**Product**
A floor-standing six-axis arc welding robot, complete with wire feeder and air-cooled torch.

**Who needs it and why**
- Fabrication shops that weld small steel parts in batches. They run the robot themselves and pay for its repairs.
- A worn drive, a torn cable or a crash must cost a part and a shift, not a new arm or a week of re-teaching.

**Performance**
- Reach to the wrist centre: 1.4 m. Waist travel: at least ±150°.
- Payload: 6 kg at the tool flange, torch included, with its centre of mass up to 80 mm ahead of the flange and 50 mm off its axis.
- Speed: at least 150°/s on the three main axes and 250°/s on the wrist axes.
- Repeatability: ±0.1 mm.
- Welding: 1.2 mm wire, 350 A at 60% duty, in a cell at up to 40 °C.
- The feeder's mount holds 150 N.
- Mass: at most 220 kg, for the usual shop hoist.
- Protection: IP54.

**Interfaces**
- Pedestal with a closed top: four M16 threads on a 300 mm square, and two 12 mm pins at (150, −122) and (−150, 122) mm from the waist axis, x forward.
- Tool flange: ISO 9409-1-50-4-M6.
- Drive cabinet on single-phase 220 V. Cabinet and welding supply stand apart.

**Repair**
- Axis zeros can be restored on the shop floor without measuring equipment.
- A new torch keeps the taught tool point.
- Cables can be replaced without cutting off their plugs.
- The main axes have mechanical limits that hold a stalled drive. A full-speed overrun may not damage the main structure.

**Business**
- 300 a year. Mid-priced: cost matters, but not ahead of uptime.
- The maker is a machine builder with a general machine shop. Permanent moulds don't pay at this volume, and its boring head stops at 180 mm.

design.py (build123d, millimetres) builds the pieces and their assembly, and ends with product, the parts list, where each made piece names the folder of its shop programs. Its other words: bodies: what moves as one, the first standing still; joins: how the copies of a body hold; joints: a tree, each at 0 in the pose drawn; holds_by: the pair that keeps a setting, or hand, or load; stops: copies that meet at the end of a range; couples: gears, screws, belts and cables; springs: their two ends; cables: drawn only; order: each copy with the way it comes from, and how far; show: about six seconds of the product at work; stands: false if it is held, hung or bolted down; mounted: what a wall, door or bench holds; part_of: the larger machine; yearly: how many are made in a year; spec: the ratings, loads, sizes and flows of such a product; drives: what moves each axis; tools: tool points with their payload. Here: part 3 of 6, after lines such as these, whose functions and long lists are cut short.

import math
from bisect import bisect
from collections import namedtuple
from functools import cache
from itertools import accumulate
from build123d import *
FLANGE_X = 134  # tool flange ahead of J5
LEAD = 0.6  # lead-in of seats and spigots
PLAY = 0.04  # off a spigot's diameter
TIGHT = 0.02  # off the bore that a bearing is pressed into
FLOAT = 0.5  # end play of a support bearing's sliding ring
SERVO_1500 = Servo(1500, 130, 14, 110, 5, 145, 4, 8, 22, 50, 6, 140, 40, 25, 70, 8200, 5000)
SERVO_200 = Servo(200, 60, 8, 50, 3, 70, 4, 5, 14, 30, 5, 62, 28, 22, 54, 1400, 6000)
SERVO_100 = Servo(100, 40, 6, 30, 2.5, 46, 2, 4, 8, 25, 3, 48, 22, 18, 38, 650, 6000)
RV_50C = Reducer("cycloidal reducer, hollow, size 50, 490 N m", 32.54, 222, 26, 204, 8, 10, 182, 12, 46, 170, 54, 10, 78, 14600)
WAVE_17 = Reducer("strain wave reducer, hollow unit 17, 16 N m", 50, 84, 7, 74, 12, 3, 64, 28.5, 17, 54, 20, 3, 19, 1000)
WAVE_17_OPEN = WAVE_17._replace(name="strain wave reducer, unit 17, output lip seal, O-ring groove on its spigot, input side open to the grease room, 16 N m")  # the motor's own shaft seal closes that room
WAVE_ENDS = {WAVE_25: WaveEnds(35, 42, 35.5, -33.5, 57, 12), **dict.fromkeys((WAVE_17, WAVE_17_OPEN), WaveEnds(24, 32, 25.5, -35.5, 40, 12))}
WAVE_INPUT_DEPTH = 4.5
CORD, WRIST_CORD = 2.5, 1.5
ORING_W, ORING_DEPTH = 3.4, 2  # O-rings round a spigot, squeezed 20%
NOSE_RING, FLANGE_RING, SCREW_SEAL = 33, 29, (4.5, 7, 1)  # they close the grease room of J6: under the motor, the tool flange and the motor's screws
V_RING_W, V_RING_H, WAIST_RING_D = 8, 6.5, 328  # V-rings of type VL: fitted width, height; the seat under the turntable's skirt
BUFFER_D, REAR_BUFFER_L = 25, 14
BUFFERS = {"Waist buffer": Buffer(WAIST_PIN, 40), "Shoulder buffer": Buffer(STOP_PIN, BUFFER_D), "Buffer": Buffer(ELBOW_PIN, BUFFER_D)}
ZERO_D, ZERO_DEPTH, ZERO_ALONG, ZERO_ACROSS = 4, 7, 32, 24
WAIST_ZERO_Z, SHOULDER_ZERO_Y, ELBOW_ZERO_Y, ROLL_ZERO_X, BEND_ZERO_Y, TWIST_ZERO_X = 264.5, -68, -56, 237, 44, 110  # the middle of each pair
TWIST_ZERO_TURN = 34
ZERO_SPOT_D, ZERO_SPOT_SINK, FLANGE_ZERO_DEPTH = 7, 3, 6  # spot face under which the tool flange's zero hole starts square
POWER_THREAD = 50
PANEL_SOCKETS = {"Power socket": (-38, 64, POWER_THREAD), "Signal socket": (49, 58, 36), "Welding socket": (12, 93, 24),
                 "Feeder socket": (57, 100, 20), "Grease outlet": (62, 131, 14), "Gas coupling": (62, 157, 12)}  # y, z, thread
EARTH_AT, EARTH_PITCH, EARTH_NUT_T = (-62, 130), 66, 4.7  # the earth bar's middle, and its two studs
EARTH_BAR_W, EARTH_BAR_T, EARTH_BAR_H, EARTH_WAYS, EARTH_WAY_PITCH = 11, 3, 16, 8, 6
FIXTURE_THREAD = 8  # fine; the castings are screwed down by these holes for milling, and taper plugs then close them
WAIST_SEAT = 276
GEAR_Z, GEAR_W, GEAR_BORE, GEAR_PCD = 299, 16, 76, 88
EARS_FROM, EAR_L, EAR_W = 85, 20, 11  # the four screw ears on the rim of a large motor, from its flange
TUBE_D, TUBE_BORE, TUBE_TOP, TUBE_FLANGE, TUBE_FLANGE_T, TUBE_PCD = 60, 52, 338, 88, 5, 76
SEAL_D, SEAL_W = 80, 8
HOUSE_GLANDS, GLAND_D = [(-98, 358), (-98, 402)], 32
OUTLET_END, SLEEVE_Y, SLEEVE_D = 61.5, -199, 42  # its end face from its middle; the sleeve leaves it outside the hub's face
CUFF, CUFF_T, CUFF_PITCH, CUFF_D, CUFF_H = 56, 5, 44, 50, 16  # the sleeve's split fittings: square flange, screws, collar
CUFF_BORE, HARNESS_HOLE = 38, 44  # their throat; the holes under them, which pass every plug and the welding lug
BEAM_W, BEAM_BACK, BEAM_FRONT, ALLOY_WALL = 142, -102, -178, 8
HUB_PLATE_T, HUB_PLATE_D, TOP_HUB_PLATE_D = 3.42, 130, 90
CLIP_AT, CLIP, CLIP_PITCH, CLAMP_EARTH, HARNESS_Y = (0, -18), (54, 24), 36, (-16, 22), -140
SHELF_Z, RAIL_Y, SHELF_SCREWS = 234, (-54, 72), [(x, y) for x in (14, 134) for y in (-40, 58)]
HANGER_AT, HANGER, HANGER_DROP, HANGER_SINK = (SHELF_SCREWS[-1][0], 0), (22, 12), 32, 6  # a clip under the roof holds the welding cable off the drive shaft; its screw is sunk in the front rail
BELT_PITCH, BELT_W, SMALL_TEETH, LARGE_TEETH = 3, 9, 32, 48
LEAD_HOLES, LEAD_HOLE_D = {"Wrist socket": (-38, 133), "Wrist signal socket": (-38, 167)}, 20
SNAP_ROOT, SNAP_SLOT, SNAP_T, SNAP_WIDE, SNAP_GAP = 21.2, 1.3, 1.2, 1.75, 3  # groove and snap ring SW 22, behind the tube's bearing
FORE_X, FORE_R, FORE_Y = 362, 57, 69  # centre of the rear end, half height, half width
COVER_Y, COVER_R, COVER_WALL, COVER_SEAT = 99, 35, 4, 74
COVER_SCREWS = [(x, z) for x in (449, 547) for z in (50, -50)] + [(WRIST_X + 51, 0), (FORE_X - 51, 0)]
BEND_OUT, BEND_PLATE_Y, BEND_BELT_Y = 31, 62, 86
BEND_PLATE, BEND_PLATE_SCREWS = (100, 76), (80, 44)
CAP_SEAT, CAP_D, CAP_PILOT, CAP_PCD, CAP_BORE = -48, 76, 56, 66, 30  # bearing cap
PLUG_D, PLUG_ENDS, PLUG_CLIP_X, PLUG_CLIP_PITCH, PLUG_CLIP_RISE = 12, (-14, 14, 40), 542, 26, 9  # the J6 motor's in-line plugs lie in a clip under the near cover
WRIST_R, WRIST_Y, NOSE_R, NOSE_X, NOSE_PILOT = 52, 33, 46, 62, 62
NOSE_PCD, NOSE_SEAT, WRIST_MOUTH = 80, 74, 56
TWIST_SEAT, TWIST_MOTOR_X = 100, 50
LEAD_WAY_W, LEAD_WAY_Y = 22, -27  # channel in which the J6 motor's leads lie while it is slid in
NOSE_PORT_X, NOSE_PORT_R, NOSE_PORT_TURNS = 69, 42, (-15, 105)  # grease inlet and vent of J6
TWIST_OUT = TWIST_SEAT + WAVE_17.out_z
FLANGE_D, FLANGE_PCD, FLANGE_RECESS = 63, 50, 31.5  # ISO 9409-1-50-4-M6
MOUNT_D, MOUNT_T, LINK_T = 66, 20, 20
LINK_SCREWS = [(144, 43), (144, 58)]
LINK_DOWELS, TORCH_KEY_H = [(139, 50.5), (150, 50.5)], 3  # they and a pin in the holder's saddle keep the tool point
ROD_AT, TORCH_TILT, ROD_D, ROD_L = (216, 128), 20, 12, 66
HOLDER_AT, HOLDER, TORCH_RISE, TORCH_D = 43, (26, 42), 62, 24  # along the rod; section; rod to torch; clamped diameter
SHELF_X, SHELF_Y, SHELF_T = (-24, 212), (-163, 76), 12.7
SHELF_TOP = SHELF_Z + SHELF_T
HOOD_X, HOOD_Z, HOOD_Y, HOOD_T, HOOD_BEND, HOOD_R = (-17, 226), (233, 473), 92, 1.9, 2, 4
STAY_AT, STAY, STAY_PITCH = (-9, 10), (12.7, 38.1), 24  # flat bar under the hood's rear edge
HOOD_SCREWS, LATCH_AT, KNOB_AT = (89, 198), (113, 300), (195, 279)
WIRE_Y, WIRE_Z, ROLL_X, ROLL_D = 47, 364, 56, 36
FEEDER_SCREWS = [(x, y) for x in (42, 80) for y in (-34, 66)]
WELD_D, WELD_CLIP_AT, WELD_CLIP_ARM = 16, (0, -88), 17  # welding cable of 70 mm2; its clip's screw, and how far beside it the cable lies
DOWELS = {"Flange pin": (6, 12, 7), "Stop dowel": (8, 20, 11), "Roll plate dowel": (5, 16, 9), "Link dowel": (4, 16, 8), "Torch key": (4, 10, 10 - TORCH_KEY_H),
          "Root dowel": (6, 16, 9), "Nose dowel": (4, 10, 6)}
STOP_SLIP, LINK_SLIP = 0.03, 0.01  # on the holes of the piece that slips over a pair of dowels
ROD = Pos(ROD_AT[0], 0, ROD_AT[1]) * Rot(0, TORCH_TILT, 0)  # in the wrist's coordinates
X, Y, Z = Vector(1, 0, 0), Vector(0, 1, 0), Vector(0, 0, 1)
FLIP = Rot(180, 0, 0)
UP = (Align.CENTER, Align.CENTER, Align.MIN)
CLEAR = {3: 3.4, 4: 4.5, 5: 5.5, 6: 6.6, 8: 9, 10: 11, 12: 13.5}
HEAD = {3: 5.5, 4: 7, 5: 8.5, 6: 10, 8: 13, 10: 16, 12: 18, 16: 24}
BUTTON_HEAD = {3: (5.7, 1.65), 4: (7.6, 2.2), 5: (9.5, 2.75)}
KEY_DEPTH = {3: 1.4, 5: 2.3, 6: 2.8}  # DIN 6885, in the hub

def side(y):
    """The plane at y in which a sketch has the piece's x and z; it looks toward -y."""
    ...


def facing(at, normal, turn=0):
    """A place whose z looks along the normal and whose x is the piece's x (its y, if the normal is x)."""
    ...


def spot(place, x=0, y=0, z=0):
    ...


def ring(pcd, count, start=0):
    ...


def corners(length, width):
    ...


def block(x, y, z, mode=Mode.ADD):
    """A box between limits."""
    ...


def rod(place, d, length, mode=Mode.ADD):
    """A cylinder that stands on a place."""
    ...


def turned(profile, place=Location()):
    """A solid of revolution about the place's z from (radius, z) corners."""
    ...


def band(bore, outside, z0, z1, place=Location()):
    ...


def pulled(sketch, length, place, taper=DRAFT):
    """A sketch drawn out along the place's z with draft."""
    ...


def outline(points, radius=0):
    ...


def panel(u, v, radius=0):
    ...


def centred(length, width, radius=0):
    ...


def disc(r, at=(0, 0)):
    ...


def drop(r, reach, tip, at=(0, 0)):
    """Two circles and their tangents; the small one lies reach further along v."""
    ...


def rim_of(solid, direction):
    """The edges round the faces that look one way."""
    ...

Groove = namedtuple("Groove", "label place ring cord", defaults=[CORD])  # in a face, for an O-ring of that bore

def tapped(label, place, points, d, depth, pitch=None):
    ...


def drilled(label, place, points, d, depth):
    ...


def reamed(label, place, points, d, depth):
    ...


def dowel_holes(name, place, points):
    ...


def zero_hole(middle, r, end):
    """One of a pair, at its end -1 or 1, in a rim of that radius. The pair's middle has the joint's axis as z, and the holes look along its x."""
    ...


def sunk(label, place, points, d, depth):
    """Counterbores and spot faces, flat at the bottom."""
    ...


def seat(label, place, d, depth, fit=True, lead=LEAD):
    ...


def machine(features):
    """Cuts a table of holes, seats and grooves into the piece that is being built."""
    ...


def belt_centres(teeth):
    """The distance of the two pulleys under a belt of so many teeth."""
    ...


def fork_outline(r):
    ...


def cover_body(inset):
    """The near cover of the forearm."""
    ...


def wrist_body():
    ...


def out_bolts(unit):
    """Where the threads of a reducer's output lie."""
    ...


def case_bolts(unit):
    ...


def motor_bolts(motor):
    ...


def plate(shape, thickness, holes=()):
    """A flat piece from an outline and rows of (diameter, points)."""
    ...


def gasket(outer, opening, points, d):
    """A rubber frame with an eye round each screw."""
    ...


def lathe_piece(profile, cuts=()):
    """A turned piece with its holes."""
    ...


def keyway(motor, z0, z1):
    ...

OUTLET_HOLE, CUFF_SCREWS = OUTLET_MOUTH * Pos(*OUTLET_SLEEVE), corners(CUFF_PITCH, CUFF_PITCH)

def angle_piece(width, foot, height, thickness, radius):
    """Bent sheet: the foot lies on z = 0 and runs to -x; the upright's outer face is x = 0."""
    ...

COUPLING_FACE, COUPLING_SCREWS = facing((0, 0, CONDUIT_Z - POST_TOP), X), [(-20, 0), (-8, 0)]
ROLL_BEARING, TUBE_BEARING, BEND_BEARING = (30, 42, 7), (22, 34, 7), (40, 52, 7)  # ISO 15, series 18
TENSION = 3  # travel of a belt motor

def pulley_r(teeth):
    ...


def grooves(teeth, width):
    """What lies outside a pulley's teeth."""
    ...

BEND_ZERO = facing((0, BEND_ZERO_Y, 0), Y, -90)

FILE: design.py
COVER_CUTS = [sunk("counterbores", facing((0, -COVER_Y, 0), -Y), COVER_SCREWS, 8, COVER_Y - COVER_SEAT), drilled("screw holes", facing((0, -COVER_SEAT, 0), -Y), COVER_SCREWS, CLEAR[4], COVER_SEAT - FORE_Y)]


@cache
def cover_room():
    with BuildPart() as room:
        add(cover_body(COVER_WALL))
        for at in COVER_SCREWS:
            add(pulled(disc(8, at), 40, Location(side(-COVER_Y)) * Rot(180, 0, 0), 2).mirror(Plane.XY), mode=Mode.SUBTRACT)
    return room.part


def make_forearm_cover():
    with BuildPart() as cover:
        add(cover_body(0))
        add(cover_room(), mode=Mode.SUBTRACT)
        machine(COVER_CUTS)
    return cover.part


def make_forearm_gasket():
    return gasket(fork_outline(FORE_R - 0.5), fork_outline(FORE_R - 5.5), COVER_SCREWS, 4)


def make_bend_plate():
    with BuildPart() as part:
        with BuildSketch():
            RectangleRounded(BEND_PLATE[0] - 2, BEND_PLATE[1], 8)
            Circle(SERVO_200.pilot / 2 + 0.15, mode=Mode.SUBTRACT)
            with Locations(*motor_bolts(SERVO_200)):
                Circle(CLEAR[5] / 2, mode=Mode.SUBTRACT)
            with Locations(*corners(*BEND_PLATE_SCREWS)):
                SlotCenterToCenter(TENSION, CLEAR[4], mode=Mode.SUBTRACT)
        extrude(amount=HUB_PLATE_T)
    return part.part


CAP_REACH = -WRIST_Y - CAP_SEAT  # from its seat to the wrist's bearing
CAP_JOURNAL = (BEND_BEARING[0] - TIGHT) / 2
CAP_PROFILE = [(CAP_BORE / 2 + 2, 6), (CAP_D / 2, 6), (CAP_D / 2, 0), ((CAP_PILOT - PLAY) / 2, 0), ((CAP_PILOT - PLAY) / 2, 2 + LEAD - CAP_REACH), (CAP_PILOT / 2 - LEAD, 2 - CAP_REACH), (21.5, 2 - CAP_REACH), (21.5, FLOAT - CAP_REACH),
               (CAP_JOURNAL, FLOAT - CAP_REACH), (CAP_JOURNAL, LEAD - CAP_REACH - BEND_BEARING[2]), (CAP_JOURNAL - LEAD, -CAP_REACH - BEND_BEARING[2]), (CAP_BORE / 2, -CAP_REACH - BEND_BEARING[2]), (CAP_BORE / 2, 4)]
BEARING_CAP_CUTS = [drilled("screw holes", Pos(0, 0, 6), ring(CAP_PCD, 4, 45), CLEAR[4], 6)]


def make_bearing_cap():
    return lathe_piece(CAP_PROFILE, BEARING_CAP_CUTS)


# Wrist

WRIST_FAR, WRIST_NEAR, WRIST_FRONT = facing((0, WRIST_Y, 0), Y), facing((0, -WRIST_Y, 0), -Y), facing((NOSE_X, 0, 0), X)
WRIST_INSIDE, WRIST_GRIP = 23, 6
NOSE_BOLTS, NOSE_DOWEL = ring(NOSE_PCD, 4, 45), [(0, -NOSE_PCD / 2)]
WRIST_CUTS = [
    seat("pilot of the bend reducer", WRIST_FAR, WAVE_17.out_d, WRIST_Y - BEND_OUT, lead=0.3),
    seat("room for its shaft", WRIST_FAR, 28, WRIST_Y - WRIST_INSIDE, False),
    drilled("screw holes", WRIST_FAR * Pos(0, 0, BEND_OUT - WRIST_Y), out_bolts(WAVE_17), CLEAR[3], WRIST_GRIP),
    seat("bearing seat", WRIST_NEAR, BEND_BEARING[1] - TIGHT, BEND_BEARING[2]),
    seat("way to the screws", WRIST_NEAR, 48, WRIST_Y + BEND_OUT - WRIST_GRIP, False),
    seat("pilot of the nose", WRIST_FRONT, NOSE_PILOT, 8),
    tapped("nose threads", WRIST_FRONT, NOSE_BOLTS, 4, 11),
    dowel_holes("Nose dowel", WRIST_FRONT, NOSE_DOWEL),
    zero_hole(BEND_ZERO, WRIST_R, -1),
]


@cache
def wrist_room():
    with BuildPart() as room:
        with BuildSketch(side(WRIST_INSIDE)):
            Circle(WRIST_R - 6)
            add(panel((0, NOSE_X - 9), (-23, 23)))
        extrude(amount=2 * WRIST_INSIDE)
        fillet([*rim_of(room, Y), *rim_of(room, -Y)], 3)
        rod(facing((NOSE_X - 14, 0, 0), X), WRIST_MOUTH, 40)
        with BuildSketch(Plane.YZ):
            add(panel((LEAD_WAY_Y, 0), (-LEAD_WAY_W / 2, LEAD_WAY_W / 2), 4))
        extrude(amount=NOSE_X - 4)
    return room.part


def make_wrist_body():
    with BuildPart() as wrist:
        add(wrist_body())
        add(wrist_room(), mode=Mode.SUBTRACT)
        machine(WRIST_CUTS)
    return wrist.part


NOSE_FLOOR, SCALLOP = TWIST_MOTOR_X + 5, 10
NOSE_PROFILE = [(SERVO_100.pilot / 2, TWIST_MOTOR_X), (27, TWIST_MOTOR_X), (27, NOSE_FLOOR - 2), (29, NOSE_FLOOR), (NOSE_PILOT / 2 - LEAD, NOSE_FLOOR), ((NOSE_PILOT - PLAY) / 2, NOSE_FLOOR + LEAD), ((NOSE_PILOT - PLAY) / 2, NOSE_X),
                (NOSE_R, NOSE_X), (NOSE_R - 2, TWIST_SEAT - 1), (NOSE_R - 3, TWIST_SEAT), (WAVE_17.body / 2 + LEAD, TWIST_SEAT), (WAVE_17.body / 2, TWIST_SEAT - LEAD), (WAVE_17.body / 2, TWIST_SEAT - 30),
                (27, TWIST_SEAT - 30), (27, NOSE_FLOOR + 1), (SERVO_100.pilot / 2, NOSE_FLOOR + 1)]
TWIST_ZERO = Pos(0, 0, TWIST_ZERO_X) * Rot(0, 0, TWIST_ZERO_TURN)
NOSE_ZERO = zero_hole(TWIST_ZERO, NOSE_R - 1.5, -1)
NOSE_GROOVE = Groove("O-ring groove", Pos(0, 0, TWIST_MOTOR_X) * FLIP, NOSE_RING, WRIST_CORD)
NOSE_PORTS = [Rot(0, 0, turn) * facing((NOSE_PORT_R, 0, NOSE_PORT_X), X) for turn in NOSE_PORT_TURNS]
NOSE_PORT_CUTS = [cut for port in NOSE_PORTS for cut in (sunk("grease plug seat", port * Pos(0, 0, NOSE_R - NOSE_PORT_R), [(0, 0)], 11, NOSE_R - NOSE_PORT_R),
                                                         drilled("grease way", port, [(0, 0)], 5, NOSE_PORT_R - 26), tapped("grease port", port, [(0, 0)], 6, 8))]
NOSE_CUTS = [tapped("reducer threads", Pos(0, 0, TWIST_SEAT), case_bolts(WAVE_17), 3, 7), drilled("screw holes", Pos(0, 0, NOSE_SEAT), NOSE_BOLTS, CLEAR[4], NOSE_SEAT - NOSE_X),
             drilled("motor screw holes", facing((0, 0, TWIST_MOTOR_X), -Z), [(x, -y) for x, y in motor_bolts(SERVO_100)], CLEAR[4], 6), NOSE_GROOVE,
             reamed("dowel hole", Pos(0, 0, NOSE_X) * FLIP, [(x, -y) for x, y in NOSE_DOWEL], DOWELS["Nose dowel"][0], 5)]


def scallops():
    with BuildSketch() as slots:
        with PolarLocations(NOSE_PCD / 2 + 6, 4, 45):
            SlotCenterToCenter(12, SCALLOP)
    return slots.sketch


def make_wrist_nose():
    with BuildPart() as nose:
        add(lathe_piece(NOSE_PROFILE, [*NOSE_CUTS, *NOSE_PORT_CUTS, NOSE_ZERO]))
        with BuildSketch(Plane.XY.offset(NOSE_SEAT)):
            add(scallops())
        extrude(amount=TWIST_SEAT - NOSE_SEAT, mode=Mode.SUBTRACT)
    return nose.part


TWIST_IN = TWIST_SEAT + WAVE_ENDS[WAVE_17].input_z
HUB_PROFILE = [(SERVO_100.shaft / 2 + LEAD, -4), (16, -4), (16, 0), ((WAVE_17.bore - PLAY) / 2, 0), ((WAVE_17.bore - PLAY) / 2, 10 - LEAD), (WAVE_17.bore / 2 - LEAD, 10), (SERVO_100.shaft / 2, 10), (SERVO_100.shaft / 2, LEAD - 4)]
HUB_CUTS = [drilled("screw holes", facing((0, 0, -4), -Z), ring(WAVE_ENDS[WAVE_17].input_pcd, 6), CLEAR[3], 4)]


def make_twist_hub():
    with BuildPart() as hub:
        add(lathe_piece(HUB_PROFILE, HUB_CUTS))
        keyway(SERVO_100, -4, 10)
    return hub.part


FLANGE_GRIP, FLANGE_PIN = 8, [(0, -FLANGE_PCD / 2)]
FLANGE_BOLTS = [p for k, p in enumerate(out_bolts(WAVE_17)) if k % 3 != 1]  # the other four lie under the tool's threads
FLANGE_PROFILE = [(0, FLANGE_X - 5), (FLANGE_RECESS / 2, FLANGE_X - 5), (FLANGE_RECESS / 2, FLANGE_X - 0.4), (FLANGE_RECESS / 2 + 0.4, FLANGE_X), (FLANGE_D / 2 - LEAD, FLANGE_X), (FLANGE_D / 2, FLANGE_X - LEAD), (FLANGE_D / 2, TWIST_OUT - 2),
                  (WAVE_17.out_d / 2 + 0.4, TWIST_OUT - 2), (WAVE_17.out_d / 2, TWIST_OUT - 1.6), (WAVE_17.out_d / 2, TWIST_OUT), (13, TWIST_OUT), (13, TWIST_OUT + 2), (0, TWIST_OUT + 2)]
FLANGE_GROOVE = Groove("O-ring groove", Pos(0, 0, TWIST_OUT) * FLIP, FLANGE_RING, WRIST_CORD)
FLANGE_CUTS = [sunk("counterbores", Pos(0, 0, FLANGE_X), FLANGE_BOLTS, 6, FLANGE_X - TWIST_OUT - FLANGE_GRIP), drilled("screw holes", Pos(0, 0, FLANGE_X), FLANGE_BOLTS, CLEAR[3], FLANGE_X - TWIST_OUT),
               tapped("tool threads", Pos(0, 0, FLANGE_X), ring(FLANGE_PCD, 4, 45), 6, 8.5), dowel_holes("Flange pin", Pos(0, 0, FLANGE_X), FLANGE_PIN)]
FLANGE_ZERO = zero_hole(TWIST_ZERO, FLANGE_D / 2, 1).place * Pos(0, 0, -ZERO_SPOT_SINK)
FLANGE_ZERO_CUTS = [seat("spot face", FLANGE_ZERO * Pos(0, 0, ZERO_SPOT_SINK + 1), ZERO_SPOT_D, ZERO_SPOT_SINK + 1, False),
                    reamed("zero hole", FLANGE_ZERO, [(0, 0)], ZERO_D, FLANGE_ZERO_DEPTH)]


def make_tool_flange():
    return lathe_piece(FLANGE_PROFILE, [*FLANGE_CUTS, FLANGE_GROOVE, *FLANGE_ZERO_CUTS])  # ISO 9409-1-50-4-M6


# Torch bracket

LUG = (-LINK_T / 2 - 13, -LINK_T / 2)
MOUNT_CUTS = [sunk("counterbores", Pos(0, 0, MOUNT_T), ring(FLANGE_PCD, 4, 45), 11, 7), drilled("screw holes", Pos(0, 0, MOUNT_T), ring(FLANGE_PCD, 4, 45), CLEAR[6], MOUNT_T),
              drilled("pin hole", facing((0, 0, 0), -Z), [(x, -y) for x, y in FLANGE_PIN], 6.1, 7),
              drilled("link screw holes", facing((LUG[0], 0, 0), -X), [(z, FLANGE_X - x) for x, z in LINK_SCREWS], CLEAR[6], LUG[1] - LUG[0]),
              reamed("dowel holes", facing((LUG[0], 0, 0), -X), [(z, FLANGE_X - x) for x, z in LINK_DOWELS], DOWELS["Link dowel"][0] + LINK_SLIP, LUG[1] - LUG[0])]


def mount_outline():
    with BuildSketch() as sketch:
        Circle(MOUNT_D / 2)
        add(panel(LUG, (0, LINK_SCREWS[1][1] + 9), 3))
        fillet([v for v in sketch.vertices() if abs(math.hypot(v.X, v.Y) - MOUNT_D / 2) < 0.01 and v.Y > 5 and v.X < 0], 3.5)
    return sketch.sketch


def make_torch_mount():
    with BuildPart() as mount:
        extrude(mount_outline(), amount=MOUNT_T)
        rod(Pos(0, 0, -4), FLANGE_RECESS - PLAY, 4)
        machine(MOUNT_CUTS)
    return mount.part


def in_rod(x, z):
    p = spot(ROD.inverse(), x, 0, z)
    return p.X, p.Z


LINK_HEAD = 13
LINK_CUTS = [tapped("foot threads", facing((0, -LINK_T / 2, 0), -Y), [in_rod(*p) for p in LINK_SCREWS], 6, LINK_T),
             dowel_holes("Link dowel", facing((0, -LINK_T / 2, 0), -Y), [in_rod(*p) for p in LINK_DOWELS]),
             reamed("rod bore", facing((10, 0, 0), X), [(0, 0)], ROD_D, 20), tapped("clamp thread", Pos(0, 0, LINK_HEAD), [(0, 0)], 5, LINK_HEAD - 4)]

def link_outline():
    foot = [in_rod(135, 67), in_rod(135, 35), in_rod(156, 35)]
    with BuildSketch() as sketch:
        with BuildLine():
            Polyline((10, -LINK_HEAD), (10, LINK_HEAD), (-10, LINK_HEAD), (-10, -LINK_HEAD))
            ThreePointArc((-10, -LINK_HEAD), in_rod(182, 91), in_rod(156, 67))
            Polyline(in_rod(156, 67), *foot)
            ThreePointArc(foot[-1], in_rod(196, 76), (10, -LINK_HEAD))
        make_face()
        fillet([v for v in sketch.vertices() if v.Y > 0 or any(math.dist((v.X, v.Y), p) < 0.1 for p in foot)], 3)
        fillet([v for v in sketch.vertices() if math.dist((v.X, v.Y), in_rod(156, 67)) < 0.1], 8)
    return sketch.sketch


def make_torch_link():
    with BuildPart() as link:
        with BuildSketch(side(LINK_T / 2)):
            add(link_outline())
        extrude(amount=LINK_T)
        machine(LINK_CUTS)
    return link.part


ROD_FLAT = ROD_D / 2 - 1
ROD_PROFILE = [(0, -10), (ROD_D / 2 - LEAD, -10), ((ROD_D - PLAY) / 2, LEAD - 10), ((ROD_D - PLAY) / 2, ROD_L - 10 - LEAD), (ROD_D / 2 - LEAD, ROD_L - 10), (0, ROD_L - 10)]
HOLDER_CLAMP_PITCH = 12
HOLDER_CLAMPS = ring(HOLDER_CLAMP_PITCH, 2)
ROD_FLATS = [(facing((0, ROD_FLAT, 0), Y, 90), 8), (facing((-ROD_FLAT, 0, HOLDER_AT), -X, 90), HOLDER_CLAMP_PITCH + 8)]  # for the clamp screws: place, length


def make_torch_rod():
    with BuildPart() as part:
        add(turned(ROD_PROFILE))
        for place, length in ROD_FLATS:
            with Locations(place):
                Box(length, 2 * ROD_D, ROD_D, align=UP, mode=Mode.SUBTRACT)
    return part.part


HOLDER_GAP, HOLDER_CAP = 0.5, 19
HOLDER_SCREWS = corners(13, 33)
HOLDER_SIDE, SADDLE = facing((0, -HOLDER[1] / 2, -TORCH_RISE), -Y), Pos(0, 0, -TORCH_D / 2)
HOLDER_CUTS = [reamed("rod bore", facing((HOLDER[0] / 2, 0, -TORCH_RISE), X), [(0, 0)], ROD_D, HOLDER[0]), tapped("cap threads", Pos(0, 0, -HOLDER_GAP), HOLDER_SCREWS, 4, 9),
               tapped("clamp threads", HOLDER_SIDE, HOLDER_CLAMPS, 5, HOLDER[1] / 2 - 4), reamed("key hole", SADDLE * Pos(0, 0, 1), [(0, 0)], DOWELS["Torch key"][0], DOWELS["Torch key"][2] + 1)]
HOLDER_CAP_CUTS = [drilled("screw holes", Pos(0, 0, HOLDER_CAP), HOLDER_SCREWS, CLEAR[4], HOLDER_CAP)]


def holder_outline(z0, z1):
    with BuildSketch() as sketch:
        add(panel((-HOLDER[1] / 2, HOLDER[1] / 2), (z0, z1)))
        fillet([v for v in sketch.vertices() if abs(v.Y) > 1], 1.5)
        Circle(TORCH_D / 2, mode=Mode.SUBTRACT)
    return sketch.sketch


def holder_piece(z0, z1, cuts):
    with BuildPart() as part:
        with BuildSketch(Plane.YZ):
            add(holder_outline(z0, z1))
        extrude(amount=HOLDER[0] / 2, both=True)
        machine(cuts)
    return part.part


def make_torch_holder():
    return holder_piece(-TORCH_RISE - LINK_HEAD, -HOLDER_GAP, HOLDER_CUTS)


def make_holder_cap():
    return holder_piece(HOLDER_GAP, HOLDER_CAP, HOLDER_CAP_CUTS)


# Feeder shelf and hood

SHELF_EDGE = facing((0, SHELF_Y[0], SHELF_Z + SHELF_T / 2), -Y)
VALVE_AT = (172, 22)
VALVE_SCREWS = [(VALVE_AT[0] + s * 17, VALVE_AT[1]) for s in (-1, 1)]
STAY_SCREWS, STAY_TOP = [(STAY_AT[0], STAY_AT[1] + s * STAY_PITCH / 2) for s in (-1, 1)], HOOD_Z[1] - HOOD_T
SHELF_CUTS = [drilled("screw holes", Pos(0, 0, SHELF_TOP), SHELF_SCREWS, CLEAR[8], SHELF_T), drilled("stay screw holes", Pos(0, 0, SHELF_TOP), STAY_SCREWS, CLEAR[5], SHELF_T),
              tapped("feeder threads", Pos(0, 0, SHELF_TOP), FEEDER_SCREWS, 6, SHELF_T),
              tapped("valve threads", Pos(0, 0, SHELF_TOP), VALVE_SCREWS, 4, SHELF_T), tapped("clip thread", Pos(0, 0, SHELF_TOP), [WELD_CLIP_AT], 5, SHELF_T),
              tapped("hood threads", SHELF_EDGE, [(x, 0) for x in HOOD_SCREWS], 5, 14)]


def make_shelf():
    with BuildPart() as shelf:  # keeps the welding current off the arm
        with BuildSketch(Plane.XY.offset(SHELF_Z)):
            add(panel(SHELF_X, SHELF_Y, 3))
        extrude(amount=SHELF_T)
        machine(SHELF_CUTS)
    return shelf.part


STAY_CUTS = [tapped("top threads", Pos(0, 0, STAY_TOP), STAY_SCREWS, 5, 11), tapped("foot threads", Pos(0, 0, SHELF_TOP) * FLIP, [(x, -y) for x, y in STAY_SCREWS], 5, 11)]


def make_hood_stay():
    with BuildPart() as stay:
        with Locations((*STAY_AT, SHELF_TOP)):
            Box(*STAY, STAY_TOP - SHELF_TOP, align=UP)
        machine(STAY_CUTS)
    return stay.part


BUTTONS = {"Inching button": (LATCH_AT, 30, 46), "Gas button": (KNOB_AT, 10, 16)}  # place, thread, bezel
HOOD_OUT = SHELF_Y[0] - HOOD_T
HOOD_HOLES = [(CLEAR[5], [(x, SHELF_Z + SHELF_T / 2) for x in HOOD_SCREWS]), *[(d + 0.4, [at]) for at, d, bezel in BUTTONS.values()]]
HOOD_CORNER = Pos(sum(HOOD_X) / 2, HOOD_OUT, HOOD_Z[1]) * Rot(0, 180, 0) * Rot(0, 0, -90)


def make_hood():
    with BuildPart() as hood:
        add(angle_piece(HOOD_X[1] - HOOD_X[0], HOOD_Y - HOOD_OUT, HOOD_Z[1] - HOOD_Z[0], HOOD_T, HOOD_BEND).moved(HOOD_CORNER))
        fillet([e for e in hood.edges().filter_by(GeomType.LINE) if abs(e.length - HOOD_T) < 0.01 and (e.center().Y > HOOD_Y - 0.01 or e.center().Z < HOOD_Z[0] + 0.01)], HOOD_R)
        machine([drilled("holes", facing((0, HOOD_OUT, 0), -Y), points, d, HOOD_T) for d, points in HOOD_HOLES])
        machine([drilled("stay screw holes", Pos(0, 0, HOOD_Z[1]), STAY_SCREWS, CLEAR[5], HOOD_T)])
    return hood.part


# Servo motors: the flange lies on z = 0, the shaft points down, its key along x

PLUG_TURN, SIGNAL_TURN, SOCKET_Z, PLUG_PITCH = 112, 335, 92, 13
LEAD_PITCH = 8  # the smallest motor has two flying leads in a flat grommet


def servo_section(motor, ears=False):
    """Round and ribbed in the large frame, square in the small ones."""
    r = motor.frame / 2
    with BuildSketch() as sketch:
        if motor.frame < 100:
            Rectangle(motor.frame, motor.frame)
            Circle(1.35 * r, mode=Mode.INTERSECT)
        else:
            Circle(r - 3)
            with PolarLocations(r - 2, 36):
                Rectangle(6, 4)
            if ears:
                with PolarLocations(r, 4):
                    SlotOverall(EAR_L, EAR_W)
    return sketch.sketch


def power_plug(motor):
    """Where the lead enters, looking out."""
    if motor == SERVO_100:
        return facing((LEAD_PITCH / 2, motor.frame / 2 + 0.5, motor.stator + 5), Y)
    if motor.frame < 100:
        return facing((PLUG_PITCH / 2, motor.frame / 2 + 2, motor.stator + 8), Y)
    return Rot(0, 0, PLUG_TURN) * facing((motor.frame / 2 + 32, 0, motor.stator + motor.brake / 2), X)


def signal_plug(motor):
    """The mouth of an angled plug; on a small motor it lies beside the power plug."""
    if motor.frame < 100:
        return power_plug(motor) * Pos(-LEAD_PITCH if motor == SERVO_100 else -PLUG_PITCH, 0)
    return Rot(0, 0, SIGNAL_TURN) * facing((motor.frame / 2 + 12, -16, SOCKET_Z), -Y)


@cache
def servo_stator(motor):
    with BuildPart() as stator:
        with BuildSketch():
            Rectangle(motor.frame, motor.frame)
            Circle(0.64 * motor.frame if motor.frame > 100 else 0.675 * motor.frame, mode=Mode.INTERSECT)
        extrude(amount=motor.flange_t)
        extrude(servo_section(motor), amount=motor.stator)
        rod(Pos(0, 0, -motor.pilot_h), motor.pilot - PLAY, motor.pilot_h)
        if motor.frame > 100:
            with BuildSketch(Plane.XY.offset(EARS_FROM)):
                add(servo_section(motor, True))
            extrude(amount=motor.stator - EARS_FROM)
            rod(Rot(0, 0, SIGNAL_TURN) * facing((motor.frame / 2 - 6, 0, SOCKET_Z), X), 20, 26)
            rod(signal_plug(motor) * FLIP, 14, 16)
            machine([drilled("screw holes", Pos(0, 0, motor.flange_t), motor_bolts(motor), CLEAR[motor.thread], motor.flange_t)])
        else:
            machine([tapped("threads", facing((0, 0, 0), -Z), [(x, -y) for x, y in motor_bolts(motor)], motor.thread, motor.flange_t + 2)])
        rod(Pos(0, 0, -motor.pilot_h), motor.shaft + 0.06, motor.stator + motor.pilot_h, Mode.SUBTRACT)
        rod(Pos(0, 0, motor.flange_t + 4), motor.frame / 2 + 1, motor.stator - motor.flange_t - 8, Mode.SUBTRACT)
    return stator.part


@cache
def servo_brake(motor):
    with BuildPart() as brake:
        with BuildSketch(Plane.XY.offset(motor.stator)):
            add(servo_section(motor, True))
        extrude(amount=motor.brake)
        if motor.frame > 100:
            rod(power_plug(motor) * FLIP, 28, 40)
        else:
            for mouth, d in zip((power_plug, signal_plug), (9, 9) if motor == SERVO_100 else (PLUG_D, 11)):
                rod(mouth(motor) * FLIP, d, 4)
        rod(Pos(0, 0, motor.stator), motor.shaft + 0.06, motor.brake, Mode.SUBTRACT)
    return brake.part


@cache
def servo_encoder(motor):
    with BuildPart() as encoder:
        rod(Pos(0, 0, motor.stator + motor.brake), motor.encoder_d, motor.encoder)
        fillet(encoder.edges().sort_by(Axis.Z)[-1], 3)
        rod(Pos(0, 0, motor.stator + motor.brake), motor.shaft + 1, 7, Mode.SUBTRACT)
    return encoder.part


@cache
def servo_rotor(motor):
    with BuildPart() as rotor:
        rod(Pos(0, 0, -motor.shaft_l), motor.shaft, motor.shaft_l + motor.stator + motor.brake + 6)
        rod(Pos(0, 0, motor.flange_t + 4.1), motor.frame / 2, motor.stator - motor.flange_t - 8.2)
        block((0, motor.shaft / 2 + KEY_DEPTH[motor.key] - 0.2), (-motor.key / 2, motor.key / 2), (2 - motor.shaft_l, -0.4 * motor.shaft_l))
        if motor.frame > 100:
            rod(Pos(0, 0, -motor.shaft_l), 6, 18, Mode.SUBTRACT)
    return rotor.part


# Reducers

GEAR_D, GEAR_END = 36, 66  # input gear of the solid units, in the motor's coordinates
SLEEVE_FLANGE, SLEEVE_BORE = (WAIST_SEAT - GEAR_Z, WAIST_SEAT - GEAR_Z + 7), 64
ORING_Z = -6


def out_depth(unit):
    return 1.5 * unit.out_thread if unit in WAVE_ENDS else 2 * unit.out_thread + 2


@cache
def reducer_case(unit):
    """The housing with its pin ring or circular spline, and the outer races of the main bearing."""
    body, inner = (unit.body - PLAY) / 2, unit.out_d / 2 + 0.02
    groove = [(body, ORING_Z - ORING_W / 2), (unit.body / 2 - ORING_DEPTH, ORING_Z - ORING_W / 2), (unit.body / 2 - ORING_DEPTH, ORING_Z + ORING_W / 2), (body, ORING_Z + ORING_W / 2)]
    if unit in WAVE_ENDS:
        shaft = WAVE_ENDS[unit].shaft / 2 + 0.03
        groove, floor = groove if unit == WAVE_17_OPEN else [], [(inner, 5 - unit.depth), (shaft, 5 - unit.depth), (shaft, -unit.depth)]
    else:
        floor = [(inner, -unit.depth)]
    profile = [*floor, (body - LEAD, -unit.depth), (body, LEAD - unit.depth), *groove, (body, 0), (unit.od / 2, 0), (unit.od / 2, unit.flange_t), (body, unit.flange_t), (body, unit.body_top),
               (inner, unit.body_top), (inner, 6), (inner - 4, 6), (inner - 4, 0), (inner, 0)]
    return lathe_piece(profile, [drilled("screw holes", Pos(0, 0, unit.flange_t), case_bolts(unit), CLEAR[unit.thread], unit.flange_t)])


@cache
def reducer_output(unit):
    """The carrier with its cranks and discs, or the flexspline with the bearing's inner ring."""
    r = (unit.out_d - PLAY) / 2
    bore, low = (WAVE_ENDS[unit].shaft / 2 + 0.03, 12 - unit.depth) if unit in WAVE_ENDS else (unit.bore / 2, 1 - unit.depth)
    race = [(bore, 16.05), (bore + 5, 16.05), (bore + 5, 7.95), (bore, 7.95)] if unit == RV_50C else []  # bearing of the input sleeve
    profile = [(bore, low), (r, low), (r, -0.05), (r - 4, -0.05), (r - 4, 6.05), (r, 6.05), (r, unit.out_z - 0.4), (r - 0.4, unit.out_z), (bore, unit.out_z), *race]
    return lathe_piece(profile, [tapped("threads", Pos(0, 0, unit.out_z), out_bolts(unit), unit.out_thread, out_depth(unit))])


@cache
def wave_generator(unit):
    ends = WAVE_ENDS[unit]
    r, collar, cam = (ends.input_d - PLAY) / 2, -unit.depth - 0.1, 5.1 - unit.depth
    profile = [(unit.bore / 2, ends.input_z), (r, ends.input_z), (r, collar), (ends.shaft / 2, collar), (ends.shaft / 2, cam), (r + 2, cam), (r + 2, cam + 6), (ends.shaft / 2, cam + 6),
               (ends.shaft / 2, unit.out_z - 1), (unit.bore / 2, unit.out_z - 1)]
    return lathe_piece(profile, [tapped("threads", facing((0, 0, ends.input_z), -Z), ring(ends.input_pcd, 6), 3, WAVE_INPUT_DEPTH)])


def make_input_sleeve():
    low, high = SLEEVE_FLANGE
    r, wall, end = (GEAR_BORE - PLAY) / 2, RV_50C.bore / 2 - 0.03, RV_50C.out_z - 10
    profile = [(SLEEVE_BORE / 2, low - 5), (r, low - 5), (r, low), (50, low), (50, high), (wall, high), (wall, 8), (wall + 5, 8), (wall + 5, 16), (wall, 16), (wall, end), (SLEEVE_BORE / 2, end)]
    return lathe_piece(profile, [tapped("threads", Pos(0, 0, high), ring(GEAR_PCD, 6), 5, high - low)])


@cache
def make_input_gear():
    shaft, floor = SERVO_1500.shaft / 2, -SERVO_1500.shaft_l
    with BuildPart() as gear:
        add(turned([(shaft + LEAD, -6), (GEAR_D / 2, -6), (GEAR_D / 2, -GEAR_END), (CLEAR[6] / 2, -GEAR_END), (CLEAR[6] / 2, floor), (shaft, floor), (shaft, -6 - LEAD)]))
        keyway(SERVO_1500, floor, -6)
    return gear.part


def o_ring(bore, cord=CORD):
    with BuildPart() as part:
        Torus((bore + cord) / 2, cord / 2)
    return part.part


def make_lip_seal():
    r, wall = TUBE_D / 2, SEAL_D / 2
    return lathe_piece([(wall - 0.7, 0), (wall, 0.8), (wall, SEAL_W), (wall - 2.6, SEAL_W), (wall - 2.6, 2.2), (r + 2.4, 2.2), (r + 2.6, 7.5), (r + 1.6, 7.5), (r - 0.1, 5.8), (r + 1.6, 0)])


def v_ring(seat_d):
    """Type VL, stretched onto its seat; the lip bears on z = 0 and the back on a shoulder."""
    r, out = seat_d / 2 - 0.5, seat_d / 2 + V_RING_H
    return lathe_piece([(r, 2), (r + 2.5, 2), (out - 1, -0.3), (out, -0.3), (out, 0.6), (r + 3, 3.6), (out - 1, 4.6), (out - 1, V_RING_W), (r, V_RING_W)])


def bearing_ring(size, outer):
    bore, od, width = size
    mid = (bore + od) / 4
    inside, outside = (mid + 0.9, od / 2) if outer else (bore / 2, mid - 0.9)
    with BuildPart() as part:
        add(turned([(inside, 0), (outside, 0), (outside, width), (inside, width)]))
        with Locations((0, 0, width / 2)):
            if outer:
                Torus(mid, 1.53, mode=Mode.SUBTRACT)
            else:
                Torus(mid, 1.5)  # the balls in their cage
    return part.part


# Belts: the small pulley turns about the origin, the large one on +x

BELT_BACK, BELT_LAND = 0.8, 0.38
BELT_TOOTH = [(-0.95, 0), (-0.85, 0.6), (-0.35, 1.15), (0.35, 1.15), (0.85, 0.6), (0.95, 0)]  # HTD 3M
SMALL_PITCH_R, LARGE_PITCH_R = (teeth * BELT_PITCH / (2 * math.pi) for teeth in (SMALL_TEETH, LARGE_TEETH))
SMALL_FACE, SMALL_HUB, SMALL_HUB_L = 10.3, 24, 7.5
SMALL_SCREW_Z = SMALL_FACE / 2 + 1.2 + SMALL_HUB_L / 2


def belt_run(teeth):
    """The angle at which the belt leaves the small pulley, and the length of its straight run."""
    c = belt_centres(teeth)
    slope = math.asin((LARGE_PITCH_R - SMALL_PITCH_R) / c)
    return math.pi / 2 + slope, c * math.cos(slope)


def on_belt(teeth, s, h):
    """The point s along the loop and h outside the pitch line."""
    leave, run = belt_run(teeth)
    c, wrap = belt_centres(teeth), 2 * leave * LARGE_PITCH_R
    if run <= s < run + wrap:
        x, r, a, on = c, LARGE_PITCH_R, leave - (s - run) / LARGE_PITCH_R, 0
    elif s < run:
        x, r, a, on = 0, SMALL_PITCH_R, leave, s
    elif s < 2 * run + wrap:
        x, r, a, on = c, LARGE_PITCH_R, -leave, s - run - wrap
    else:
        x, r, a, on = 0, SMALL_PITCH_R, -leave - (s - 2 * run - wrap) / SMALL_PITCH_R, 0
    return x + (r + h) * math.cos(a) + on * math.sin(a), (r + h) * math.sin(a) - on * math.cos(a)


def pulley_places(belt, teeth):
    """Both pulleys, turned so that their grooves take the belt's teeth."""
    leave, run = belt_run(teeth)
    small, large = leave + BELT_PITCH / 2 / SMALL_PITCH_R, leave - (BELT_PITCH / 2 - run) / LARGE_PITCH_R
    return belt * Rot(0, 0, math.degrees(small) % (360 / SMALL_TEETH)), belt * Pos(belt_centres(teeth), 0) * Rot(0, 0, math.degrees(large) % (360 / LARGE_TEETH))


def timing_belt(teeth):
    with BuildPart() as belt:
        with BuildSketch(Plane.XY.offset(-BELT_W / 2)):
            add(drop(SMALL_PITCH_R + BELT_BACK, belt_centres(teeth), LARGE_PITCH_R + BELT_BACK), rotation=-90)
            add(outline([on_belt(teeth, (k + 0.5) * BELT_PITCH + u, -BELT_LAND - h) for k in range(teeth) for u, h in BELT_TOOTH]), mode=Mode.SUBTRACT)
        extrude(amount=BELT_W)
    return belt.part


@cache
def make_small_pulley():
    r, half = pulley_r(SMALL_TEETH), SMALL_FACE / 2
    with BuildPart() as pulley:
        add(turned([(SERVO_200.shaft / 2, -half - 1.2), (r + 2, -half - 1.2), (r + 2, -half), (r, -half), (r, half), (r + 2, half), (r + 2, half + 1.2), (SMALL_HUB / 2, half + 1.2),
                    (SMALL_HUB / 2, half + 1.2 + SMALL_HUB_L), (SERVO_200.shaft / 2, half + 1.2 + SMALL_HUB_L)]))
        add(grooves(SMALL_TEETH, SMALL_FACE), mode=Mode.SUBTRACT)
        machine([tapped("thread", facing((0, SMALL_HUB / 2, SMALL_SCREW_Z), Y), [(0, 0)], 4, 7)])
        keyway(SERVO_200, -half - 2, 20)
    return pulley.part


# Plugs, sockets and other fittings: the seat lies on z = 0, the thread points down

Fitting = namedtuple("Fitting", "bought material finish grams thread pitch reach bore steps tail", defaults=[0])  # steps: diameter and height
WRIST_CONNECTOR = Fitting("circular panel socket, screw-in shell with snap-in insert, keyed plug and cable clamp, 12 pins, 500 V 5 A", "zinc", "nickel", 75, LEAD_HOLE_D, 1.5, 9, 0, [(25, 6), (23, 8), (26, 14), (21, 10)])
BROWN = "#6b4a2e plastic"
FITTINGS = {
    "Power socket": Fitting("circular panel socket with rear cable clamp and keyed plug, 37 pins with leading earth pin, 500 V 25 A, IP67", "zinc", "dark grey", 330, POWER_THREAD, 1.5, 14, 0, [(62, 4), (55, 24)], 26),
    "Signal socket": Fitting("circular panel socket with rear cable clamp and keyed plug, 48 pins, 60 V 3 A, IP67", "zinc", "dark grey", 170, 36, 1.5, 14, 0, [(46, 4), (40, 22)], 26),
    "Feeder socket": Fitting("circular panel socket with rear cable clamp and keyed plug, 12 pins, 60 V 10 A, IP67", "zinc", "dark grey", 60, 20, 1.5, 14, 0, [(28, 4), (24, 18)], 16),
    "Welding socket": Fitting("insulated welding panel socket with twist lock, 50 to 70 mm2, 400 A", "brass", "black plastic", 140, 24, 1.5, 14, 0, [(34, 4), (30, 16)], 26),
    "Wrist socket": WRIST_CONNECTOR,
    "Wrist signal socket": WRIST_CONNECTOR._replace(bought="screened circular panel socket, screw-in shell with snap-in insert, keyed plug and cable clamp, 12 pins, 60 V 1 A"),
    "Grease outlet": Fitting("bulkhead union M14x1.5 with blanking cap, tube 8 mm", "brass", "nickel", 35, 14, 1.5, 18, 0, [(20, 5), (16, 12)]),
    "Drain fitting": Fitting("push-in stud M10x1, tube 8 mm", "brass", "nickel", 14, 10, 1, 8, 6, [(14, 6), (13.5, 16)]),
    "Gas coupling": Fitting("gas bulkhead coupling M12x1, barb for hose 6 x 4", "brass", "brass", 30, 12, 1, 14, 3, [(18, 5), (13, 16)]),
    "Feeder plug": Fitting("circular panel socket, screw-in shell with snap-in insert and keyed plug, 12 pins, 60 V 10 A", "zinc", "chrome", 60, 16, 1.5, 6, 0, [(21, 10), (24, 16), (20, 24), (23, 8)]),
    "Gas fitting": Fitting("cable gland M12 x 1.5, brass, for 3 to 6.5 mm; the gas hose passes through it", "brass", "nickel", 12, 12, 1.5, 6, 6.2, [(15.5, 5), (13, 4), (15, 8)]),
    "Cable gland": Fitting("split two-hole cable gland M32 x 1.5 for leads with their plugs on, nylon, IP65", "PA6", "black plastic", 32, GLAND_D, 1.5, 8, 24, [(38, 8), (32, 6), (36, 14)]),
    "Weld gland": Fitting("split cable gland M32 x 1.5 for a 16 mm cable with its lug on, nylon, IP65", "PA6", "black plastic", 32, GLAND_D, 1.5, 8, WELD_D + 0.2, [(38, 8), (32, 6), (36, 14)]),
    "Fixture plug": Fitting("taper screw plug DIN906 M8x1, steel, hexagon socket 4", "mild steel S235", "black steel", 2.4, FIXTURE_THREAD, 1, 8, 0, []),
    "Wrist grease plug": Fitting("screw plug M6 with captive seal, steel, hexagon socket 3", "mild steel S235", "black steel", 2.6, 6, 1, 6, 0, [(10, 3)]),
    "Grease plug": Fitting("screw plug M10x1 with captive seal, steel, hexagon socket 5", "mild steel S235", "black steel", 7, 10, 1, 8, 0, [(14, 3)]),
    "Rear buffer": Fitting("polyurethane stop buffer 25 x 14, stud M6", "TPU", BROWN, 14, 6, 1, 10, 0, [(BUFFER_D, REAR_BUFFER_L)]),
    "Inching button": Fitting("panel push button 30 mm, momentary, 24 V 3 A", "stainless steel 304", "chrome", 70, 30, 1.5, 22, 0, [(46, 3), (38, 4), (26, 12)]),
    "Gas button": Fitting("panel push button 10 mm, momentary, 24 V 2 A", "stainless steel 304", "chrome", 9, 10, 0.75, 14, 0, [(16, 2), (9, 5)]),
}
NUTTED = [*PANEL_SOCKETS, *BUTTONS]
NUT_T = 5


def height(name):
    return sum(h for d, h in FITTINGS[name].steps)


def behind(name):
    return FITTINGS[name].reach + FITTINGS[name].tail


def fitting(name):
    f, z = FITTINGS[name], 0
    with BuildPart() as part:
        rod(Pos(0, 0, -f.reach), f.thread, f.reach)
        for d, h in f.steps:
            rod(Pos(0, 0, z), d, h)
            z += h
        if f.tail:
            rod(Pos(0, 0, -behind(name)), f.thread - 5, f.tail)
        if f.bore:
            Hole(f.bore / 2)
        if f.pitch == 1 and not f.bore:
            with BuildSketch(Plane.XY.offset(z)):
                RegularPolygon(f.thread / 4, 6, major_radius=False)
            extrude(amount=-5, mode=Mode.SUBTRACT)
    return part.part


def make_sleeve_fitting():
    """One half; two close round the sleeve once the harness is in."""
    with BuildPart() as half:
        add(plate(centred(CUFF, CUFF, 6), CUFF_T, [(CLEAR[4], CUFF_SCREWS)]))
        rod(Location(), CUFF_D, CUFF_H)
        Hole(CUFF_BORE / 2)
        machine([seat("socket", Pos(0, 0, CUFF_H), SLEEVE_D + 0.4, CUFF_H - 2, lead=1.5)])
        split(bisect_by=Plane.YZ)
    return half.part


def earth_way(k):
    return Pos((k - (EARTH_WAYS - 1) / 2) * EARTH_WAY_PITCH, 0, EARTH_BAR_H)


def make_earth_bar():
    with BuildPart() as bar:
        add(plate(centred(EARTH_PITCH + EARTH_BAR_W, EARTH_BAR_W, 5), EARTH_BAR_T, [(CLEAR[5], ring(EARTH_PITCH, 2))]))
        Box(EARTH_WAYS * EARTH_WAY_PITCH + 1, EARTH_BAR_W, EARTH_BAR_H, align=UP)
        machine([drilled("way", earth_way(k), [(0, 0)], 4.2, 10) for k in range(EARTH_WAYS)])
    return bar.part


PLUG_LINES = {f"Twist {kind} plug": facing((0, s * PLUG_CLIP_PITCH / 2, PLUG_CLIP_RISE), X) for kind, s in (("power", -1), ("signal", 1))}


def make_line_plug():
    """An in-line socket with its plug in it."""
    (rear, joint, front), r = PLUG_ENDS, PLUG_D / 2
    return lathe_piece([(0, rear), (r - 2, rear), (r, rear + 6), (r, joint - 1), (r - 1, joint), (r, joint + 1), (r, front - 6), (r - 2, front), (0, front)])


def make_plug_clip():
    with BuildPart() as clip:
        Box(12, PLUG_CLIP_PITCH + PLUG_D + 3, PLUG_CLIP_RISE + 3, align=UP)
        for line in PLUG_LINES.values():
            rod(line * Pos(0, 0, -6), PLUG_D, 12, Mode.SUBTRACT)
        with Locations((0, 0, 3)):
            Box(12, PLUG_CLIP_PITCH - PLUG_D - 3, PLUG_D, align=UP, mode=Mode.SUBTRACT)
        Hole(CLEAR[4] / 2)
    return clip.part


def hexagon(across_flats, bore, thickness):
    with BuildPart() as part:
        with BuildSketch():
            RegularPolygon(across_flats / 2, 6, major_radius=False)
            Circle(bore / 2, mode=Mode.SUBTRACT)
        extrude(amount=thickness)
    return part.part


def panel_nut(name):
    return hexagon(FITTINGS[name].thread + 5, FITTINGS[name].thread, NUT_T)


COUPLING_X, SHELF_WASHER_T, FEEDER_WASHER_T = (-44, 14), 2, 1.6
SMALL_POWER_D, SMALL_SIGNAL_D, WRIST_LEAD_R = 6.5, 5.5, 5.2  # the leads of J4 to J6, and the circle on which four lie in the roll tube
COUPLING_LINE = facing((0, 0, -15), X)


def make_conduit_coupling():
    """Joins the wire drum's conduit to the robot's; its plastic body keeps the live wire off the bracket. Its foot lies under z = 0."""
    with BuildPart() as coupling:
        block((-26, 0), (-8, 8), (-23, 0))
        rod(COUPLING_LINE * Pos(0, 0, COUPLING_X[0]), 13, COUPLING_X[1] - COUPLING_X[0])
        rod(COUPLING_LINE * Pos(0, 0, COUPLING_X[0]), 3, COUPLING_X[1] - COUPLING_X[0], Mode.SUBTRACT)
        machine([tapped("threads", Location(), COUPLING_SCREWS, 4, 8)])
    return coupling.part


def washer(bore, outside, thickness):
    return plate(disc(outside / 2), thickness, [(bore, [(0, 0)])])


def buffer_sleeve(name):
    pin, d = BUFFERS[name]
    return band(0.97 * pin.nose, d, 0, pin.nose_l)  # stretched onto its pin


def make_sleeve_clip():
    """Its foot lies on z = 0."""
    high = BEAM_BACK + 1 - HARNESS_Y
    with BuildPart() as clip:
        Box(*CLIP, high + 11, align=UP)
        rod(facing((0, -CLIP[1] / 2, high), Y), SLEEVE_D + 0.4, CLIP[1], Mode.SUBTRACT)
        machine([tapped("threads", FLIP, ring(CLIP_PITCH, 2), 5, 10)])
    return clip.part


WELD_CLIP_T = 2
WELD_CLIP_EYE = facing((0, WELD_CLIP_ARM, WELD_D / 2 + WELD_CLIP_T), X)


def make_weld_clip():
    with BuildPart() as clip:
        add(plate(panel((-7, 7), (-7, WELD_CLIP_ARM)), WELD_CLIP_T, [(CLEAR[5], [(0, 0)])]))
        rod(WELD_CLIP_EYE * Pos(0, 0, -7), WELD_D + 2 * WELD_CLIP_T - 0.2, 14)
        rod(WELD_CLIP_EYE * Pos(0, 0, -7), WELD_D, 14, Mode.SUBTRACT)
    return clip.part


HANGER_EYE = facing((0, 0, -HANGER_DROP), Y)


def make_cable_hanger():
    """It hangs from z = 0, and is drawn with its jaws latched round the welding cable."""
    with BuildPart() as clip:
        extrude(centred(*HANGER), amount=-HANGER_DROP)
        with Locations(HANGER_EYE):
            Cylinder(HANGER[0] / 2, HANGER[1])
            Hole(WELD_D / 2)
        machine([tapped("thread", Location(), [(0, 0)], 5, 10)])
    return clip.part


def make_snap_ring():
    """Snap ring SW 22, as it sits in its groove."""
    with BuildPart() as part:
        with BuildSketch():
            Circle(SNAP_ROOT / 2 + SNAP_WIDE)
            Circle(SNAP_ROOT / 2, mode=Mode.SUBTRACT)
            Rectangle(SNAP_GAP, SNAP_ROOT, align=(Align.CENTER, Align.MIN), mode=Mode.SUBTRACT)
        extrude(amount=SNAP_T)
    return part.part


# Bare ring terminals: the palm's hole, width and thickness; length overall; the tube's diameter, bore and length
Terminal = namedtuple("Terminal", "hole palm t length tube bore barrel")
EARTH_LUG, WELD_LUG = Terminal(5.3, 8.5, 1.7, 20, 4.8, 3.1, 7), Terminal(10.5, 24, 4.5, 55, 16.5, 12, 21)


def terminal_lug(size):
    end = size.length - size.palm / 2
    with BuildPart() as lug:
        with BuildSketch():
            Circle(size.palm / 2)
            with Locations((size.palm / 4, 0)):
                Rectangle(size.palm / 2 + 0.2, size.palm)
            Circle(size.hole / 2, mode=Mode.SUBTRACT)
        extrude(amount=size.t)
        with BuildSketch(Plane.YZ.offset(size.palm / 2)):  # the flat palm opens into the tube
            with Locations((0, size.t / 2)):
                RectangleRounded(size.palm, size.t, 0.2 * size.t)
        with BuildSketch(Plane.YZ.offset(end - size.barrel)):
            with Locations((0, size.tube / 2)):
                RectangleRounded(size.tube, size.tube, size.tube / 2 - 0.02)  # as good as round
        loft()
        with BuildSketch(Plane.YZ.offset(end - size.barrel)):
            with Locations((0, size.tube / 2)):
                Circle(size.tube / 2)
        extrude(amount=size.barrel)
        with BuildSketch(Plane.YZ.offset(end)):
            with Locations((0, size.tube / 2)):
                Circle(size.bore / 2)
        extrude(amount=-size.barrel, mode=Mode.SUBTRACT)
        with Locations((end - size.barrel + 1.3, 0, size.tube)):
            Cylinder(0.8, size.tube, mode=Mode.SUBTRACT)  # to see that the wire is home
    return lug.part


def lug_mouth(size):
    return facing((size.length - size.palm / 2, 0, size.tube / 2), X)


def lead_clamp(d):
    """A split rubber bush that grips the four wrist leads; its collar lies on z = 0."""
    with BuildPart() as bush:
        rod(Pos(0, 0, -8), d + 0.6, 8)
        rod(Location(), d + 5, 3)
        for lead, start in ((SMALL_POWER_D, 90), (SMALL_SIGNAL_D, 0)):
            with Locations(*ring(2 * WRIST_LEAD_R, 2, start)):
                Hole(lead / 2 + 0.05)
    return bush.part


@cache
def dowel(d, length):
    r, c = d / 2, d / 10
    return lathe_piece([(0, 0), (r - c, 0), (r, c), (r, length - c), (r - c, length), (0, length)])


@cache
def screw(kind, d, length):
    """ISO 4762 and ISO 7380 bear on z = 0; the top of an ISO 4026 lies there."""
    tip = [(0, -length), (0.4 * d, -length), (d / 2, 0.1 * d - length), (d / 2, 0)]
    if kind == "ISO4762":
        head, key = [(HEAD[d] / 2, 0), (HEAD[d] / 2, 0.9 * d), (HEAD[d] / 2 - 0.1 * d, d), (0, d)], 0.8 * d
    elif kind == "ISO7380":
        r, h = BUTTON_HEAD[d][0] / 2, BUTTON_HEAD[d][1]
        head, key = [(r, 0), (r, 0.15 * h), (0.8 * r, 0.6 * h), (0.45 * r, h), (0, h)], 0.6 * d
    else:
        head, key = [(0, 0)], d / 2
    with BuildPart() as part:
        add(turned(tip + head))
        with BuildSketch(Plane.XY.offset(head[-1][1])):
            RegularPolygon(key / 2, 6, major_radius=False)
        extrude(amount=-0.6 * key, mode=Mode.SUBTRACT)
    return part.part


# Wire feeder, in the elbow's coordinates

FEEDER_FOOT, FEEDER_WALL, FEEDER_SOCKET = 6, (27, 39), (90, 148)
ROLL_W, MOTOR_AT, MOTOR_TOP = 14, (78, 0), 452
DRIVE_ROLL = facing((ROLL_X, WIRE_Y, WIRE_Z - ROLL_D / 2), -Y)
PRESSURE_ROLL = facing((ROLL_X, WIRE_Y, WIRE_Z + ROLL_D / 2), Y)
PIVOT, ARM_Y, ARM_NOSE = (18, 388), (39.5, 59.5), (394, 402)  # the pressure arm swings on this pin; its sides; its nose, on which the spring bears
WIRE_LINE, ADJUSTER = facing((0, WIRE_Y, WIRE_Z), X), Pos(118, WIRE_Y, WIRE_Z + 26)
SPRING_D, SPRING_WIRE, SPRING_L, ARM_LIFT = 14, 2, 21, 3  # 28 long when free: 130 N on the nose, 340 N on the wire; the nose lifts until it meets the screw's cup
ARM_SWING = round(math.degrees(ARM_LIFT / (ADJUSTER.position.X + 10 - PIVOT[0])), 2)
TERMINALS = facing((74, 7, 279), -Y)
STUD, STUD_L, STUD_NUT_T = Pos(140, 10, 286), 22, 8.4  # M10, for the welding cable
GEARBOX_FACE, GEARBOX_SCREWS = DRIVE_ROLL * Pos(0, 0, WIRE_Y - FEEDER_WALL[0]), ring(54, 2)
GRIP_X, GRIP_D, RELIEF_R, RELIEF_BEND, RELIEF_TURN, TORCH_CABLE = (178, 344), 46, 130, 60, 22, 18
RELIEF = Pos(GRIP_X[1], WIRE_Y, WIRE_Z) * Rot(RELIEF_TURN, 0, 0)


def round_bend(radius, angle, beyond=0):
    """A place along a bend that leaves the origin along x and falls toward -z."""
    return Pos(0, 0, -radius) * Rot(0, angle, 0) * Pos(beyond, 0, radius) * facing((0, 0, 0), X)
